To: Design office
Subject: Holder for 2 in bore face mills, CAT50

We make toolholders, and our customers with large machining centres want a shell mill holder for face mills of 150 to 200 mm. We expect to sell 1,000 a year of this one size.

It goes into an ASME B5.50 size 50 spindle. The drawbar pulls 25 kN on a 1-8 UNC retention knob. The cutter must seat 4 in (101.6 mm) ahead of the gauge line, because existing programs assume it. Cutters have a 2 in bore, 25.4 mm long to a 70 mm front counterbore, and backs at least 125 mm across with two slots 19.25 mm wide and 11 mm deep. The larger ones also take four 5/8-11 bolts on a 4 in circle.

The spindle gives 30 kW at 300 rpm. Allow 10 kN of side force 60 mm ahead of the cutter's seat. Finishing runs reach 8,000 rpm, balanced to G6.3. The cutter's locating diameter should run within 0.015 mm of the taper and its seat within 0.01 mm.

Coolant is 70 bar, 40 l/min. Some machines send it through the knob, others through two DIN 69871 form B ports on an 84 mm circle. One holder must suit both and leave at least 35 bar at the front of the cutter's bore, where the cutters' ducts begin.

Tool changers limit the holder to 7.5 kg, and nothing behind the cutter may exceed 140 mm across. Fitters change cutters on a bench with a 400 N m torque wrench. Holders work in emulsion and chips, then may sit in store for months.

Works cost should stay under $220. We have saws, lathes, machining centres, wire erosion, grinders and a balancing machine. Forges, foundries, heat treaters, platers and fastener stockists are all within reach.

---

**What the cut asks of the holder**

30 kW at 300 rpm is 30,000 / (2π × 5) = 955 N m. The side force makes a moment of 10 kN × 60 mm = 600 N m at the cutter's seat. The clamp must keep that joint shut while 70 bar tries to push it open.

The spindle's standard fixes the taper, V flange, drive slots and knob thread. The cutter fixes a 50.8 mm pilot and the bolt circle. I am free to choose the shape between them, the clamp, the drive and the coolant path.

**A narrow neck between two wide ends**

The four bolts set the nose. Their holes reach 58.7 mm from the axis, and a 123.8 mm nose leaves 3.2 mm of steel outside them.

Carrying that diameter back to the flange would be stiffer and simpler to turn. It would add 82 cm² × 6.26 cm of steel, about 4 kg, and break the mass limit. So the nose is a disc 20 mm thick on a 69.85 mm neck. At the flange the side force bends the neck with 10 kN × 143 mm, which gives about 43 MPa before any rise at the 0.8 mm root radius. A notch factor of 3 there makes it 130 MPa, against a fatigue strength of over 300 for hardened 20MnCr5.

**One screw to hold the cutter**

The smaller cutters have no bolt holes, so a central screw must hold them. Pressure over the pilot's area pushes its head off with 7 MPa × 2,027 mm² = 14 kN. For a full ring 123 mm outside and 56 mm inside, the seat starts to open when the moment exceeds the clamp force times 18.5 mm, which calls for 32 kN. The cutter's slots and the bolt holes cut that arm to 15.8 mm in the worst direction. The need is then 600 / 0.0158 = 38 kN, or 52 kN in all.

At 340 N m and a friction of 0.15, a 1-14 screw would give 51 kN, about 1 kN too little. Fitters therefore tighten it to 360 N m, which gives 54 kN at 0.15 and 68 kN at 0.12. The head is 63.5 mm across and bears on the cutter's counterbore, 1.6 mm clear of the pilot's end.

- **A 3/4 in screw** would leave a wall of less than 2 mm around the 14.4 mm socket drilling at the root of the head.
- **A 1 1/4 in screw** would leave only 2.4 mm of pilot each side of the coolant channels, and 1.4 mm at the grinding relief.
- **The 1 in thread** leaves 4 mm each side, 3 mm at the relief and just over 2 mm at the end's chamfers.

The screw is 42CrMo4, hardened and tempered to class 10.9.

**Keys that come off the face**

Two keys on an 87.5 mm circle each carry 955 / 0.0875 = 11 kN. Keys milled from the body would stop a wheel from sweeping the seating face. A loose rectangular key would need a slot with both flanks ground after hardening.

I choose a key with a round shank, because a round seat can be ground like any bore. The shank takes the load. A square foot, sunk 2 mm into a pocket 0.1 mm wider than itself, only sets the angle. It lets the key turn by 0.4 degrees, so at nominal sizes the 19 mm head spans 19.13 mm in a 19.25 mm slot.

The shank bears over 11.8 mm, and the load acts 13.7 mm from the middle of that length. The pressure at the seat's mouth is 11,000 / (22.2 × 11.8) × (1 + 6 × 13.7 / 11.8), or about 330 MPa. That is why both key and seat are case-hardened.

An M6 screw from behind holds each key. From the front it would find only the seat's 4 mm floor to thread into. From behind it passes that floor and has 8 mm of thread in the key. The screw's head clears the neck's root radius by 3 mm.

**Two coolant routes, one outlet**

A hollow lock screw looks simplest. To reach the cutter's ducts it would need radial holes at the root of its head, where the screw is most stressed. The screw stays solid and the coolant goes round it.

Four 4.76 mm channels run back from the pilot's end. Two cross drillings from the rim each cut one channel, the bore and the opposite channel, so four outlets need only two plugs. With no cutter fitted, the screw's tip still stops 7 mm short of the drillings. The coolant comes out into the ring under the screw's head.

For the flange ports, each inlet meets a slanted drilling to the bore. An M5 dog point set screw in that drilling is the valve. Run in, its 3.5 mm point closes the 3 mm passage on a cone, and 3.7 mm of thread seals the front mouth. Backed out 3.7 mm, level with its spot face, it opens the passage and still plugs the mouth. A solid knob then closes the rear.

**Balance cut into the shape**

The standard's drive slots differ in depth by 2.4 mm. That is 7.7 g at 36.5 mm, or 283 g mm. A recess 12 mm across and 9 mm deep in the shallow slot takes out 8.0 g at 33.2 mm, or 265 g mm. Two 8 mm holes in the rim, opposite the cross drillings' mouths, offset those drillings. The balancing machine then trims only the scatter.

**Making a thousand a year**

- **Body:** 20MnCr5, turned from sawn bar in two chuckings. The blank weighs over 21 kg and most of it becomes chips. A forging would save steel, but at this volume its dies and the cost aim speak for bar. Milling and all deep drilling come before hardening. Slanted drillings get spot faces, and the threads are masked from the case.
- **Grinding:** the bore opens into a 60 degree centre at each end. Taper, flange, pilot and face are ground between them in one holding, which is what keeps runout small. The pilot's root is relieved for the wheel.
- **Keys:** 20MnCr5, turned and tapped, milled square, hardened and ground, with a relief between shank and foot.
- **Lock screw:** turned from bar in two chuckings, then broached, with chip room below the socket.
- **Finish:** black oxide under oil costs little and leaves sizes almost unchanged. The body's ground faces stay bright.
- **Bought:** two M6 x 12 socket screws, two M6 x 8 set screws as plugs and two M5 x 8 dog point screws.

**Putting it together**

1. Wash the body and blow through every passage.
2. Fit the rim plugs with sealing thread lock, 3 mm below the surface.
3. Run the flange screws to their seats, also with sealing thread lock.
4. Push in the keys and draw them onto their seat floors from behind, with thread lock on the screws.
5. Test flow and leaks.
6. Oil the lock screw and run it in.
7. Check runout, trim the balance, oil and pack.

**Check against the brief**

| Target | Verdict |
|---|---|
| Spindle, knob and cutter interfaces; seat at 101.6 mm | Met as drawn: 7:24 taper, 69.85 mm at the gauge line; 1-8 UNC; 50.8 mm pilot, 23.8 mm long; keys 19 mm wide and 9.5 mm high; 5/8-11 holes on 101.6 mm; face at 101.6 mm |
| 25 kN drawbar | Met: about 25 MPa in the ring of steel around the knob's thread, which yields at over 500 |
| 30 kW at 300 rpm, or 955 N m | Met by calculation: about 65 MPa on key flanks, where even mild steel takes 235, and 330 MPa at the seat's mouth, where a hardened case takes over 1,000 |
| 10 kN side force | Not shown at 360 N m: 54 − 14 = 40 kN against 38 kN at a friction of 0.15, and 68 − 14 = 54 kN at 0.12. That leaves only 2 kN to spare at 0.15, which a slightly higher friction would use up, and the seat's edge may then just open. Before release a test at 360 N m must show at least 52 kN of clamp and no yielding at the screw's head; failing that, the head must be thickened to bear up to 400 N m |
| 8,000 rpm at G6.3 | To be tested: about 20 g mm expected before trimming, 50 allowed |
| Runout 0.015 and 0.01 mm | Toleranced at 0.01 and 0.005 mm; to be measured on each holder |
| 35 bar at the cutter, both routes | To be tested: losses estimated at 2 bar through the centre and 29 bar through the flange |
| 7.5 kg | Met: 6.7 kg |
| 140 mm across | Met: 123.8 mm |
| 400 N m wrench | Met: 360 N m |
| Emulsion, then months in store | Not shown: black oxide alone won't protect, so holders must be oiled before storing. The oil must be chosen and rust-tested after emulsion |
| $220 | Not costed; this must be done before release. Bar stock, bought screws, two plugs for four outlets and black oxide serve it |

These weak spots remain:

- The root of the screw's head is estimated at 826 MPa at 360 N m, against a yield of at least 940. This stays open: oil may bring friction below 0.12 and raise the stress, and a head that yields must be made thicker.
- The screw engages about 19 mm of thread, less than one diameter. At 68 kN, the most that 360 N m gives at a friction of 0.12, the threads carry only about 95 MPa in shear.
- An open flange screw is held by thread lock alone, which must be renewed each time the screw is moved. Unless a run at 8,000 rpm and 70 bar shows that it holds, the screw needs a mechanical lock, which isn't in the model yet.
- A cutter without ducts gets no coolant from the holder.

design.py (build123d, millimetres) builds the pieces and their assembly, and ends with product, the parts list, where each made piece names the folder of its shop programs. Its other words: bodies: what moves as one, the first standing still; joints: a tree, each at 0 in the pose drawn; stops: copies that meet at the end of a range; order: each copy with the way it comes from, and how far; show: about six seconds of the product at work; stands: false if it is held, hung or bolted down; mounted: what a wall, door or bench holds; comes_out: pulls right out; spins: how it spins; part_of: the larger machine; yearly: how many are made in a year; spec: the ratings, loads, sizes and flows of such a product; tolerances: datums, sizes and fits that matter, by piece.

FILE: design.py
"""CAT50 shell mill holder: 2 in pilot, 4 in projection, coolant through the pilot."""
from math import cos, radians, sin, tan

from build123d import *

IN = 25.4

# Spindle end, ASME B5.50 size 50. The body's axis is z, with 0 at the gauge line and the pilot toward +z.
GAUGE_D, TAPER_L, TAPER = 2.75 * IN, 4 * IN, 7 / 24
FLANGE_D, FLANGE_BACK, FLANGE_FRONT = 3.875 * IN, IN / 8, 0.75 * IN
GROOVE_ANGLE, PIN_D, OVER_PINS = 60, 9 / 32 * IN, 4.238 * IN  # the V is sized over two gauge pins
GROOVE_D, GROOVE_W = 91.25, 3.75  # straight relief below its flanks
SLOT_W, SLOT_R = 25.9, 0.5
SLOT_FLOORS = {1: 37.7, -1: 35.3}  # by the sign of x
RECESS_D, RECESS_DEPTH = 12, 9  # balances the deeper slot
KNOB_D, KNOB_PITCH, KNOB_DEPTH = IN, IN / 8, 45  # retention knob, 1-8 UNC
KNOB_CORE_D, KNOB_CORE_DEPTH = 7 / 8 * IN, 55
KNOB_SEAT_D, KNOB_SEAT_DEPTH, KNOB_MOUTH_D = 26.4, 13, 30
BORE_D = 16
EDGE, TAIL_CHAMFER, ROOT_R = 0.5, 1, 0.8
CENTRE_ANGLE, RUN_OUT, DRILL_POINT, GUN_POINT = 60, 90, 140, 118

# Cutter end: the standard 2 in shell mill arbor, with 3/4 in keys and the 4 in bolt circle
NECK_D, NOSE_D, NOSE_T, FACE = 2.75 * IN, 4.875 * IN, 20, 4 * IN
PILOT_D, PILOT_L, PILOT_CHAMFER = 2 * IN, 23.8, 1.6
WAIST_L, WAIST_DEPTH, RELIEF_L, RELIEF_DEPTH = 4, 1, 2.5, 0.2  # room for the grinding wheel, in the pilot and in the face
LOCK_D, LOCK_PITCH, LOCK_DEPTH, LOCK_MOUTH_D = IN, IN / 14, 44, 29
LOCK_CORE_D, LOCK_CORE_DEPTH = 23.6, 52
BOLT_D, BOLT_PITCH, BOLT_CIRCLE, BOLT_COUNT = 5 / 8 * IN, IN / 11, 4 * IN, 4  # 5/8-11 UNC
CUTTER_BORE_L = IN  # the user's cutter, from its back to the seat of the screw's head

# Drive keys: a round shank takes the load, the sunk foot of the square head sets the angle, and a screw holds each from behind
KEY_W, KEY_H, KEY_CIRCLE, KEY_EDGE, SEAT_D = 19, 3 / 8 * IN, 87.5, 0.3, 7 / 8 * IN  # for a cutter's 3/4 in slot
SEAT_DEPTH, SEAT_R, SHANK_PLAY, KEY_LEAD = 16, 1, 0.01, 1.2
POCKET_W, POCKET_L, POCKET_R, POCKET_DEPTH = KEY_W + 0.1, KEY_W + 0.5, 2.5, 2.5
FOOT_D, FOOT_SUNK = 24, 2  # the foot's corners are turned off, to clear the pocket's
KEY_GAP, KEY_RELIEF_L, FLATS_SUNK = 0.3, 1, 2.5
KEY_SCREW_D, KEY_SCREW_PITCH, KEY_SCREW_L, KEY_SCREW_HEAD_D, KEY_SCREW_AF = 6, 1, 12, 10, 5  # ISO 4762 M6x12
KEY_HOLE_D, KEY_TAP_DEPTH, KEY_CORE_DEPTH = 6.6, 11, 14

# Coolant through the pilot
CHANNEL_D, CHANNEL_CIRCLE, CHANNEL_ANGLE = 3 / 16 * IN, 1.5 * IN, 25
CROSS_BEHIND_FACE, OVERRUN = 11, 3
PLUG_D, PLUG_PITCH, PLUG_L = 6, 1, 8  # ISO 4026 M6x8
PLUG_SUNK, PLUG_TAP_DEPTH, PLUG_CORE_DEPTH = 3, 12.5, 15
BALANCE_D, BALANCE_DEPTH, BALANCE_ANGLE = 8, 8, 20  # two holes in the rim balance the cross drillings

# Coolant through the flange, with inlets as in DIN 69871 form B
VALVE_CIRCLE, VALVE_ANGLE, SPOT_D, SPOT_DEPTH = 86, 20, 5.2, 2.8
PASSAGE_D, SLANT = 3, 45
INLET_CIRCLE, INLET_D, INLET_SPOT_D, INLET_DEPTH = 84, 3.5, 4, 10.5
VALVE_D, VALVE_PITCH, VALVE_L, DOG_D, DOG_L = 5, 0.8, 8, 3.5, 2.75  # ISO 4028 M5x8
VALVE_TAP_DEPTH, VALVE_CORE_DEPTH = 13, 14.25

# Lock screw
HEAD_D, HEAD_T, HEAD_CHAMFER, SOCKET_AF = 2.5 * IN, IN / 2, 1, 14.4  # takes a 9/16 in hexagon key
SHANK_L, TIP_CHAMFER = IN, 1.5
SOCKET_DEPTH, SOCKET_DRILL_DEPTH, UNDERCUT_D, UNDERCUT_W, UNDERCUT_R = 11, 13, 22.8, 4, 1.6
BACKED_OUT, DRAWN_OUT = 15, 58


def taper_r(z):
    return (GAUGE_D + TAPER * z) / 2


def cone_l(large_d, small_d, angle):
    return (large_d - small_d) / 2 / tan(radians(angle / 2))


def groove_half_w(d):
    return (d - APEX_D) / 2 * tan(radians(GROOVE_ANGLE / 2))


def groove_d(w):
    return APEX_D + w / tan(radians(GROOVE_ANGLE / 2))


def polar(circle, angle):
    return circle / 2 * cos(radians(angle)), circle / 2 * sin(radians(angle))


def mouth(circle, angle, z, lean):
    """A hole's mouth, with z out of the hole and leaning away from the body's axis."""
    return Rot(Z=angle) * Pos(circle / 2, 0, z) * Rot(Y=lean)


TAIL, END, NOSE_BACK = -TAPER_L, FACE + PILOT_L, FACE - NOSE_T
GROOVE_Z, CROSS_Z = (FLANGE_BACK + FLANGE_FRONT) / 2, FACE - CROSS_BEHIND_FACE
APEX_D = OVER_PINS - PIN_D - PIN_D / sin(radians(GROOVE_ANGLE / 2))
GROOVE_SIDE = [(FLANGE_D / 2, groove_half_w(FLANGE_D)), (groove_d(GROOVE_W) / 2, GROOVE_W / 2), (GROOVE_D / 2, GROOVE_W / 2)]
GROOVE = [(r, GROOVE_Z - w) for r, w in GROOVE_SIDE] + [(r, GROOVE_Z + w) for r, w in reversed(GROOVE_SIDE)]
KEY_SHANK_D = SEAT_D - SHANK_PLAY
CROSS_DEPTH = (NOSE_D + CHANNEL_CIRCLE) / 2 + OVERRUN
CHANNEL_DEPTH = END - CROSS_Z + OVERRUN / 2
PASSAGE_DEPTH = (VALVE_CIRCLE - BORE_D) / 2 / sin(radians(SLANT)) + OVERRUN
VALVE_SEAT = VALVE_CORE_DEPTH + cone_l(VALVE_D - VALVE_PITCH, DOG_D, GUN_POINT)
VALVE_LIFT = VALVE_SEAT - VALVE_L - SPOT_DEPTH  # open: the screw's top is level with its spot face

KEY_ANGLES = (90, 270)
KEYS = [polar(KEY_CIRCLE, a) for a in KEY_ANGLES]
BOLTS = [polar(BOLT_CIRCLE, (i + 0.5) * 360 / BOLT_COUNT) for i in range(BOLT_COUNT)]
CHANNELS = [polar(CHANNEL_CIRCLE, a + side * CHANNEL_ANGLE) for a in KEY_ANGLES for side in (-1, 1)]
CROSS_MOUTHS = [mouth(NOSE_D, KEY_ANGLES[0] + side * CHANNEL_ANGLE, CROSS_Z, 90) for side in (-1, 1)]
BALANCE_MOUTHS = [mouth(NOSE_D, KEY_ANGLES[1] + side * BALANCE_ANGLE, CROSS_Z, 90) for side in (-1, 1)]
VALVE_MOUTHS = [mouth(VALVE_CIRCLE, a + VALVE_ANGLE, FLANGE_FRONT, SLANT) for a in KEY_ANGLES]
INLET_MOUTHS = [mouth(INLET_CIRCLE, a + VALVE_ANGLE, FLANGE_BACK, 180 - SLANT) for a in KEY_ANGLES]
RECESS_MOUTH = mouth(2 * SLOT_FLOORS[1], 0, GROOVE_Z, 90)


def drilled(d, depth, point=DRILL_POINT):
    """What a drill takes out below z = 0."""
    with BuildPart() as hole:
        with BuildSketch(Plane.XZ):
            Polygon((0, 0), (0, -depth - cone_l(d, 0, point)), (d / 2, -depth), (d / 2, 0), align=None)
        revolve(axis=Axis.Z)
    return hole.part


def make_body():
    flange, neck, nose, pilot = FLANGE_D / 2, NECK_D / 2, NOSE_D / 2, PILOT_D / 2
    with BuildPart() as body:
        # Taper, V flange, neck, nose and pilot
        with BuildSketch(Plane.XZ) as outline:
            Polygon((0, TAIL), (taper_r(TAIL) - TAIL_CHAMFER, TAIL), (taper_r(TAIL + TAIL_CHAMFER), TAIL + TAIL_CHAMFER),
                    (GAUGE_D / 2, 0), (GAUGE_D / 2, FLANGE_BACK), (flange, FLANGE_BACK), *GROOVE, (flange, FLANGE_FRONT),
                    (neck, FLANGE_FRONT), (neck, NOSE_BACK), (nose, NOSE_BACK), (nose, FACE),
                    (pilot + RELIEF_L, FACE), (pilot - WAIST_DEPTH, FACE - RELIEF_DEPTH), (pilot, FACE + WAIST_L),
                    (pilot, END - PILOT_CHAMFER), (pilot - PILOT_CHAMFER, END), (0, END), align=None)
            roots = (GAUGE_D / 2, FLANGE_BACK), (neck, FLANGE_FRONT), (neck, NOSE_BACK), (pilot - WAIST_DEPTH, FACE)
            rims = (flange, FLANGE_BACK), (flange, FLANGE_FRONT), (nose, NOSE_BACK), (nose, FACE)
            fillet([outline.vertices().sort_by_distance(p)[0] for p in roots], ROOT_R)
            chamfer([outline.vertices().sort_by_distance(p)[0] for p in rims], EDGE)
        revolve(axis=Axis.Z)

        # Central bore, with a thread and a grinding centre at each end
        Hole(BORE_D / 2)
        with Locations(Pos(Z=TAIL) * Rot(X=180)):
            add(drilled(KNOB_CORE_D, KNOB_CORE_DEPTH), mode=Mode.SUBTRACT)
            add(drilled(KNOB_D, KNOB_DEPTH - KNOB_PITCH / 2, RUN_OUT), mode=Mode.SUBTRACT)
            CounterSinkHole(KNOB_SEAT_D / 2, KNOB_MOUTH_D / 2, KNOB_SEAT_DEPTH, CENTRE_ANGLE)
        with Locations((0, 0, END)):
            add(drilled(LOCK_CORE_D, LOCK_CORE_DEPTH), mode=Mode.SUBTRACT)
            CounterSinkHole(LOCK_D / 2, LOCK_MOUTH_D / 2, LOCK_DEPTH, CENTRE_ANGLE)

        # Drive slots, and the recess in the shallow one
        with BuildSketch():
            with Locations([(side * (floor + SLOT_W / 2), 0) for side, floor in SLOT_FLOORS.items()]):
                RectangleRounded(SLOT_W, SLOT_W, SLOT_R)
        extrude(amount=FLANGE_FRONT + ROOT_R, mode=Mode.SUBTRACT)
        with Locations(RECESS_MOUTH):
            Hole(RECESS_D / 2, RECESS_DEPTH)

        # Key seats, and tapped holes for the bolts of large cutters
        with Locations([(x, y, FACE) for x, y in KEYS]):
            CounterBoreHole(KEY_HOLE_D / 2, SEAT_D / 2, SEAT_DEPTH, NOSE_T)
        floors = body.edges().filter_by_position(Axis.Z, FACE - SEAT_DEPTH - EDGE, FACE - SEAT_DEPTH + EDGE)
        fillet(floors.filter_by(GeomType.CIRCLE).group_by(SortBy.RADIUS)[-1], SEAT_R)
        with BuildSketch(Plane.XY.offset(FACE)):
            with Locations(KEYS):
                RectangleRounded(POCKET_W, POCKET_L, POCKET_R)
        extrude(amount=-POCKET_DEPTH, mode=Mode.SUBTRACT)
        with Locations([(x, y, FACE) for x, y in BOLTS]):
            Hole(BOLT_D / 2, NOSE_T)

        # Channels in the pilot's wall. Each cross drilling passes one channel and the bore, and ends in the opposite channel
        with Locations([(x, y, END) for x, y in CHANNELS]):
            add(drilled(CHANNEL_D, CHANNEL_DEPTH), mode=Mode.SUBTRACT)
        with Locations(CROSS_MOUTHS):
            CounterBoreHole((PLUG_D - PLUG_PITCH) / 2, PLUG_D / 2, PLUG_TAP_DEPTH, PLUG_CORE_DEPTH)
            add(drilled(CHANNEL_D, CROSS_DEPTH, GUN_POINT), mode=Mode.SUBTRACT)
        with Locations(BALANCE_MOUTHS):
            add(drilled(BALANCE_D, BALANCE_DEPTH, GUN_POINT), mode=Mode.SUBTRACT)

        # Flange feed: each inlet meets a slanted passage to the bore. Run in, the screw's point shuts the passage on a cone,
        # and four full turns of thread seal the mouth; backed out and set with fresh thread lock, it plugs only the mouth
        with Locations(VALVE_MOUTHS):
            CounterBoreHole(VALVE_D / 2, SPOT_D / 2, SPOT_DEPTH, VALVE_TAP_DEPTH)
            add(drilled(VALVE_D - VALVE_PITCH, VALVE_CORE_DEPTH, GUN_POINT), mode=Mode.SUBTRACT)
            add(drilled(PASSAGE_D, PASSAGE_DEPTH, GUN_POINT), mode=Mode.SUBTRACT)
        with Locations(INLET_MOUTHS):
            CounterBoreHole(INLET_D / 2, INLET_SPOT_D / 2, SPOT_DEPTH, INLET_DEPTH)
    return body.part


def make_drive_key():
    shank, foot = KEY_SHANK_D / 2, FOOT_D / 2
    with BuildPart() as key:
        # The head's corners stand clear of the nose face, so that the shank is drawn onto the seat's floor
        with BuildSketch(Plane.XY.offset(KEY_GAP)):
            Rectangle(KEY_W, KEY_W)
        extrude(amount=KEY_H - KEY_GAP)
        chamfer(key.edges().group_by(Axis.Z)[-1], KEY_EDGE)
        # Shank, grinding relief and foot
        with BuildSketch(Plane.XZ):
            Polygon((0, -SEAT_DEPTH), (shank - KEY_LEAD, -SEAT_DEPTH), (shank, KEY_LEAD - SEAT_DEPTH), (shank, -FOOT_SUNK - KEY_RELIEF_L),
                    (shank - RELIEF_DEPTH, -FOOT_SUNK), (foot, -FOOT_SUNK), (foot, KEY_GAP), (0, KEY_GAP), align=None)
        revolve(axis=Axis.Z)
        # The flats run on through the foot
        with BuildSketch(Plane.XY.offset(KEY_GAP)):
            Circle(KEY_W)
            Rectangle(KEY_W, KEY_W, mode=Mode.SUBTRACT)
        extrude(amount=-KEY_GAP - FLATS_SUNK, mode=Mode.SUBTRACT)
        with Locations(Pos(Z=-SEAT_DEPTH) * Rot(X=180)):
            add(drilled(KEY_SCREW_D - KEY_SCREW_PITCH, KEY_CORE_DEPTH), mode=Mode.SUBTRACT)
            Hole(KEY_SCREW_D / 2, KEY_TAP_DEPTH)
    return key.part


def make_lock_screw():
    head, shank, neck = HEAD_D / 2, LOCK_D / 2, UNDERCUT_D / 2
    with BuildPart() as screw:
        with BuildSketch(Plane.XZ) as outline:
            Polygon((0, -SHANK_L), (shank - TIP_CHAMFER, -SHANK_L), (shank, TIP_CHAMFER - SHANK_L),
                    (shank, neck - shank - UNDERCUT_W), (neck, -UNDERCUT_W), (neck, 0),
                    (head, 0), (head, HEAD_T), (0, HEAD_T), align=None)
            chamfer(outline.vertices().group_by(Axis.X)[-1], HEAD_CHAMFER)
            fillet(outline.vertices().sort_by_distance((neck, 0))[0], UNDERCUT_R)
        revolve(axis=Axis.Z)
        # Hexagon socket, with room for the broach's chips below it
        with Locations((0, 0, HEAD_T)):
            add(drilled(SOCKET_AF, SOCKET_DRILL_DEPTH), mode=Mode.SUBTRACT)
        with BuildSketch(Plane.XY.offset(HEAD_T)):
            RegularPolygon(SOCKET_AF / 2, 6, major_radius=False)
        extrude(amount=-SOCKET_DEPTH, mode=Mode.SUBTRACT)
    return screw.part


def make_set_screw(d, length, dog_d=0, dog_l=0):
    down = (Align.CENTER, Align.CENTER, Align.MAX)
    with BuildPart() as screw:
        Cylinder(d / 2, length - dog_l, align=down)
        chamfer(screw.edges().sort_by(Axis.Z)[0], d / 10)
        if dog_l:
            Cylinder(dog_d / 2, length, align=down)
        with BuildSketch():
            RegularPolygon(d / 4, 6, major_radius=False)
        extrude(amount=-0.4 * d, mode=Mode.SUBTRACT)
    return screw.part


def make_key_screw():
    with BuildPart() as screw:
        Cylinder(KEY_SCREW_D / 2, KEY_SCREW_L, align=(Align.CENTER, Align.CENTER, Align.MAX))
        Cylinder(KEY_SCREW_HEAD_D / 2, KEY_SCREW_D, align=(Align.CENTER, Align.CENTER, Align.MIN))
        with BuildSketch(Plane.XY.offset(KEY_SCREW_D)):
            RegularPolygon(KEY_SCREW_AF / 2, 6, major_radius=False)
        extrude(amount=-KEY_SCREW_D / 2, mode=Mode.SUBTRACT)
    return screw.part


HOLDER = Plane((0, 0, NOSE_D / 2), x_dir=(0, -1, 0), z_dir=(-1, 0, 0)).location

if __name__ == "__main__":
    key, plug, valve = make_drive_key(), make_set_screw(PLUG_D, PLUG_L), make_set_screw(VALVE_D, VALVE_L, DOG_D, DOG_L)
    assembly = Compound(children=[
        HOLDER * make_body(),  # Body-1
        *[HOLDER * Pos(x, y, FACE) * key for x, y in KEYS],  # Drive key
        *[HOLDER * Pos(x, y, NOSE_BACK) * Rot(X=180) * make_key_screw() for x, y in KEYS],  # Key screw, thread lock
        *[HOLDER * m * Pos(Z=-PLUG_SUNK) * plug for m in CROSS_MOUTHS],  # Coolant plug, thread lock
        *[HOLDER * m * Pos(Z=VALVE_L - VALVE_SEAT) * valve for m in VALVE_MOUTHS],  # Flange screw
        HOLDER * Pos(Z=END + BACKED_OUT) * make_lock_screw(),  # Lock screw-1
    ])


def at(place, z=0):
    return list((HOLDER * place * Pos(Z=z)).position)


def out_of(place):
    return list(Plane(HOLDER * place).z_dir)


def thread(male, d, pitch, start, end):
    return {"male": male, "d": d, "pitch": pitch, "from": [0, 0, start], "to": [0, 0, end]}


def clamp_angle(gap):
    """The lock screw's turn that leaves this gap between its head and the pilot."""
    return 360 * (BACKED_OUT - gap) / LOCK_PITCH


CENTRE, OUTLET, CLAMPED = Location(), Pos(*CHANNELS[0], END), clamp_angle(CUTTER_BORE_L - PILOT_L)
ON_TAPER, ON_FACE, ON_SLOT = [taper_r(TAIL / 2), 0, TAIL / 2], [NOSE_D / 3, 0, FACE], SLOT_FLOORS[1] + 5
product = {
    "name": "CAT50 shell mill holder",
    "yearly": 1000,
    "part_of": "machining centre",
    "stands": False,
    "mounted": ["Body-1"],
    "pieces": {
        # Only taper, flange rim, nose face, pilot and key seats are ground bright; all the rest is black oxide
        "Body": {"folder": "body", "material": "case-hardening steel 20MnCr5", "finish": "ground steel", "inside": "blackened steel",
                 "threads": [thread(False, LOCK_D, LOCK_PITCH, END, END - LOCK_DEPTH),
                             thread(False, KNOB_D, KNOB_PITCH, TAIL + KNOB_SEAT_DEPTH, TAIL + KNOB_DEPTH)]},
        "Drive key": {"folder": "drive_key", "material": "case-hardening steel 20MnCr5", "finish": "blackened steel"},
        "Key screw, thread lock": {"bought": "ISO4762 M6x12", "finish": "blackened steel"},
        "Lock screw": {"folder": "lock_screw", "material": "alloy steel 42CrMo4", "finish": "blackened steel",
                       "threads": [thread(True, LOCK_D, LOCK_PITCH, -UNDERCUT_W, -SHANK_L)]},
        # The thread lock also seals the plugs
        "Coolant plug, thread lock": {"bought": "ISO4026 M6x8", "finish": "blackened steel"},
        "Flange screw": {"bought": "dog point set screw ISO 4028 M5x8, set with sealing thread lock", "material": "steel", "grams": 1,
                         "finish": "blackened steel", "threads": [thread(True, VALVE_D, VALVE_PITCH, 0, DOG_L - VALVE_L)]},
    },
    "bodies": {"holder": ["Body-1"], "lock screw": ["Lock screw-1"], **{f"flange screw {i}": [f"Flange screw-{i}"] for i in (1, 2)}},
    "joints": [{"name": "clamp", "type": "screw", "on": "holder", "moves": "lock screw", "at": at(CENTRE, END), "axis": [1, 0, 0],
                "pitch": LOCK_PITCH, "range": [clamp_angle(DRAWN_OUT), clamp_angle(0)], "comes_out": True},
               *[{"name": f"feed {i}", "type": "screw", "on": "holder", "moves": f"flange screw {i}", "at": at(m), "axis": out_of(m),
                  "pitch": VALVE_PITCH, "range": [0, 360 * VALVE_SEAT / VALVE_PITCH], "comes_out": True}
                 for i, m in enumerate(VALVE_MOUTHS, 1)]],
    "stops": [{"joint": "clamp", "at": clamp_angle(0), "between": ["Lock screw-1", "Body-1"]},
              *[{"joint": f"feed {i}", "at": 0, "between": [f"Flange screw-{i}", "Body-1"]} for i in (1, 2)]],
    "spins": {"axis": out_of(CENTRE), "at": at(CENTRE)},  # the machine's spindle holds and turns it
    "order": [{"put": ["Body-1"]},
              *[{"put": [f"Coolant plug, thread lock-{i}"], "from": out_of(m), "travel": 15} for i, m in enumerate(CROSS_MOUTHS, 1)],
              *[{"put": [f"Flange screw-{i}"], "from": out_of(m), "travel": 30} for i, m in enumerate(VALVE_MOUTHS, 1)],
              {"put": ["Drive key-1", "Drive key-2"], "from": out_of(CENTRE), "travel": 40},
              *[{"put": [f"Key screw, thread lock-{i}"], "path": [[20, 0, 0], [0, 0, y]]} for i, (x, y) in enumerate(KEYS, 1)],
              {"put": ["Lock screw-1"], "from": out_of(CENTRE), "travel": 40}],
    "show": [{"move": {"clamp": clamp_angle(DRAWN_OUT)}, "seconds": 2},
             {"move": {"clamp": CLAMPED}, "seconds": 2},
             {"move": {"spin": 720}, "seconds": 2, "steady": True}],
    "spec": {
        "size": [END + BACKED_OUT + HEAD_T - TAIL, NOSE_D, NOSE_D], "grams": 6700, "rpm": 8000,
        "mates": [["Body-1", "CAT50 holder"], ["Body-1", "CAT50 stud seat"], ["Body-1", "2 in shell mill arbor"], ["Body-1", "PCD 101.6"]],
        # 950 N m of cutting torque on the keys, the side force of the cut, the wrench on the screw, its clamping force, drawbar and coolant.
        "loads": [{"on": "Drive key-1", "newtons": 11000, "way": [0, -1, 0]}, {"on": "Drive key-2", "newtons": 11000, "way": [0, 1, 0]},
                  {"on": "Body-1", "newtons": 10000, "way": [0, 0, -1], "at": at(CENTRE, END)},
                  {"joint": "clamp", "newton_metres": 360}, {"on": "Lock screw-1", "newtons": 68000, "way": out_of(CENTRE)},
                  {"on": "Body-1", "newtons": 25000, "way": [1, 0, 0], "at": at(CENTRE, TAIL + KNOB_SEAT_DEPTH)}, {"in": "Body-1", "bar": 70}],
        # The outlets feed the ring under the screw's head, from which the ducts of a through-coolant cutter lead to its teeth
        "flows": [{"of": "coolant", "bar": 70, "in": at(CENTRE, TAIL + 2), "out": at(OUTLET, -2), "bore": 4, "open": {"clamp": CLAMPED}},
                  *[{"of": "coolant", "bar": 70, "in": at(m, -3), "out": at(OUTLET, -2), "bore": 2,
                     "open": {f"feed {i}": 360 * VALVE_LIFT / VALVE_PITCH}, "shut": {f"feed {i}": 0}} for i, m in enumerate(INLET_MOUTHS, 1)]],
    },
    "tolerances": {
        # Datums: the taper, the nose face and a drive slot. AT3: the large end may be 0.004 fuller than 7:24 makes it, and never leaner
        "Body": {"general": "ISO 2768-mK", "datums": [ON_TAPER, ON_FACE, [ON_SLOT, SLOT_W / 2, FLANGE_BACK + 2]],
                 "gauges": [{"at": ON_TAPER, "cone": "7:24 AT3", "rate": [0, 0.004], "roundness": 0.002, "gauge_line": 0.1, "ra": 0.2},
                            {"at": ON_FACE, "runout_to_taper": 0.0002 * IN},
                            {"at": [0, *GROOVE[0]], "pins": PIN_D, "over_pins": [OVER_PINS - 0.05, OVER_PINS + 0.05]}],
                 "features": [{"at": [PILOT_D / 2, 0, FACE + PILOT_L / 2], "size": "h6", "position": 0.0004 * IN, "ra": 0.4},
                              {"at": ON_FACE, "place": 0.1, "ra": 0.4},
                              {"at": [0, FLANGE_D / 2, FLANGE_BACK + 2], "size": [-0.05, 0.05], "position": 0.05},
                              *[{"at": [end * ON_SLOT, side * SLOT_W / 2, FLANGE_BACK + 2], "place": 0.1} for end in (-1, 1) for side in (-1, 1)],
                              *[{"at": [x, y, FACE - SEAT_DEPTH / 2], "d": SEAT_D, "size": "H6", "position": 0.03} for x, y in KEYS],
                              *[{"at": [x + side * POCKET_W / 2, y + POCKET_L / 3, FACE - 1], "place": 0.02} for x, y in KEYS for side in (-1, 1)]]},
        "Drive key": {"general": "ISO 2768-mK", "datums": [[SEAT_D / 3, 0, -SEAT_DEPTH], [KEY_SHANK_D / 2, 0, -SEAT_DEPTH / 2]],
                      "features": [{"at": [KEY_SHANK_D / 2, 0, -SEAT_DEPTH / 2], "size": "h5"},
                                   *[{"at": [side * KEY_W / 2, 0, KEY_H / 2], "place": 0.01} for side in (-1, 1)]]},
    },
}
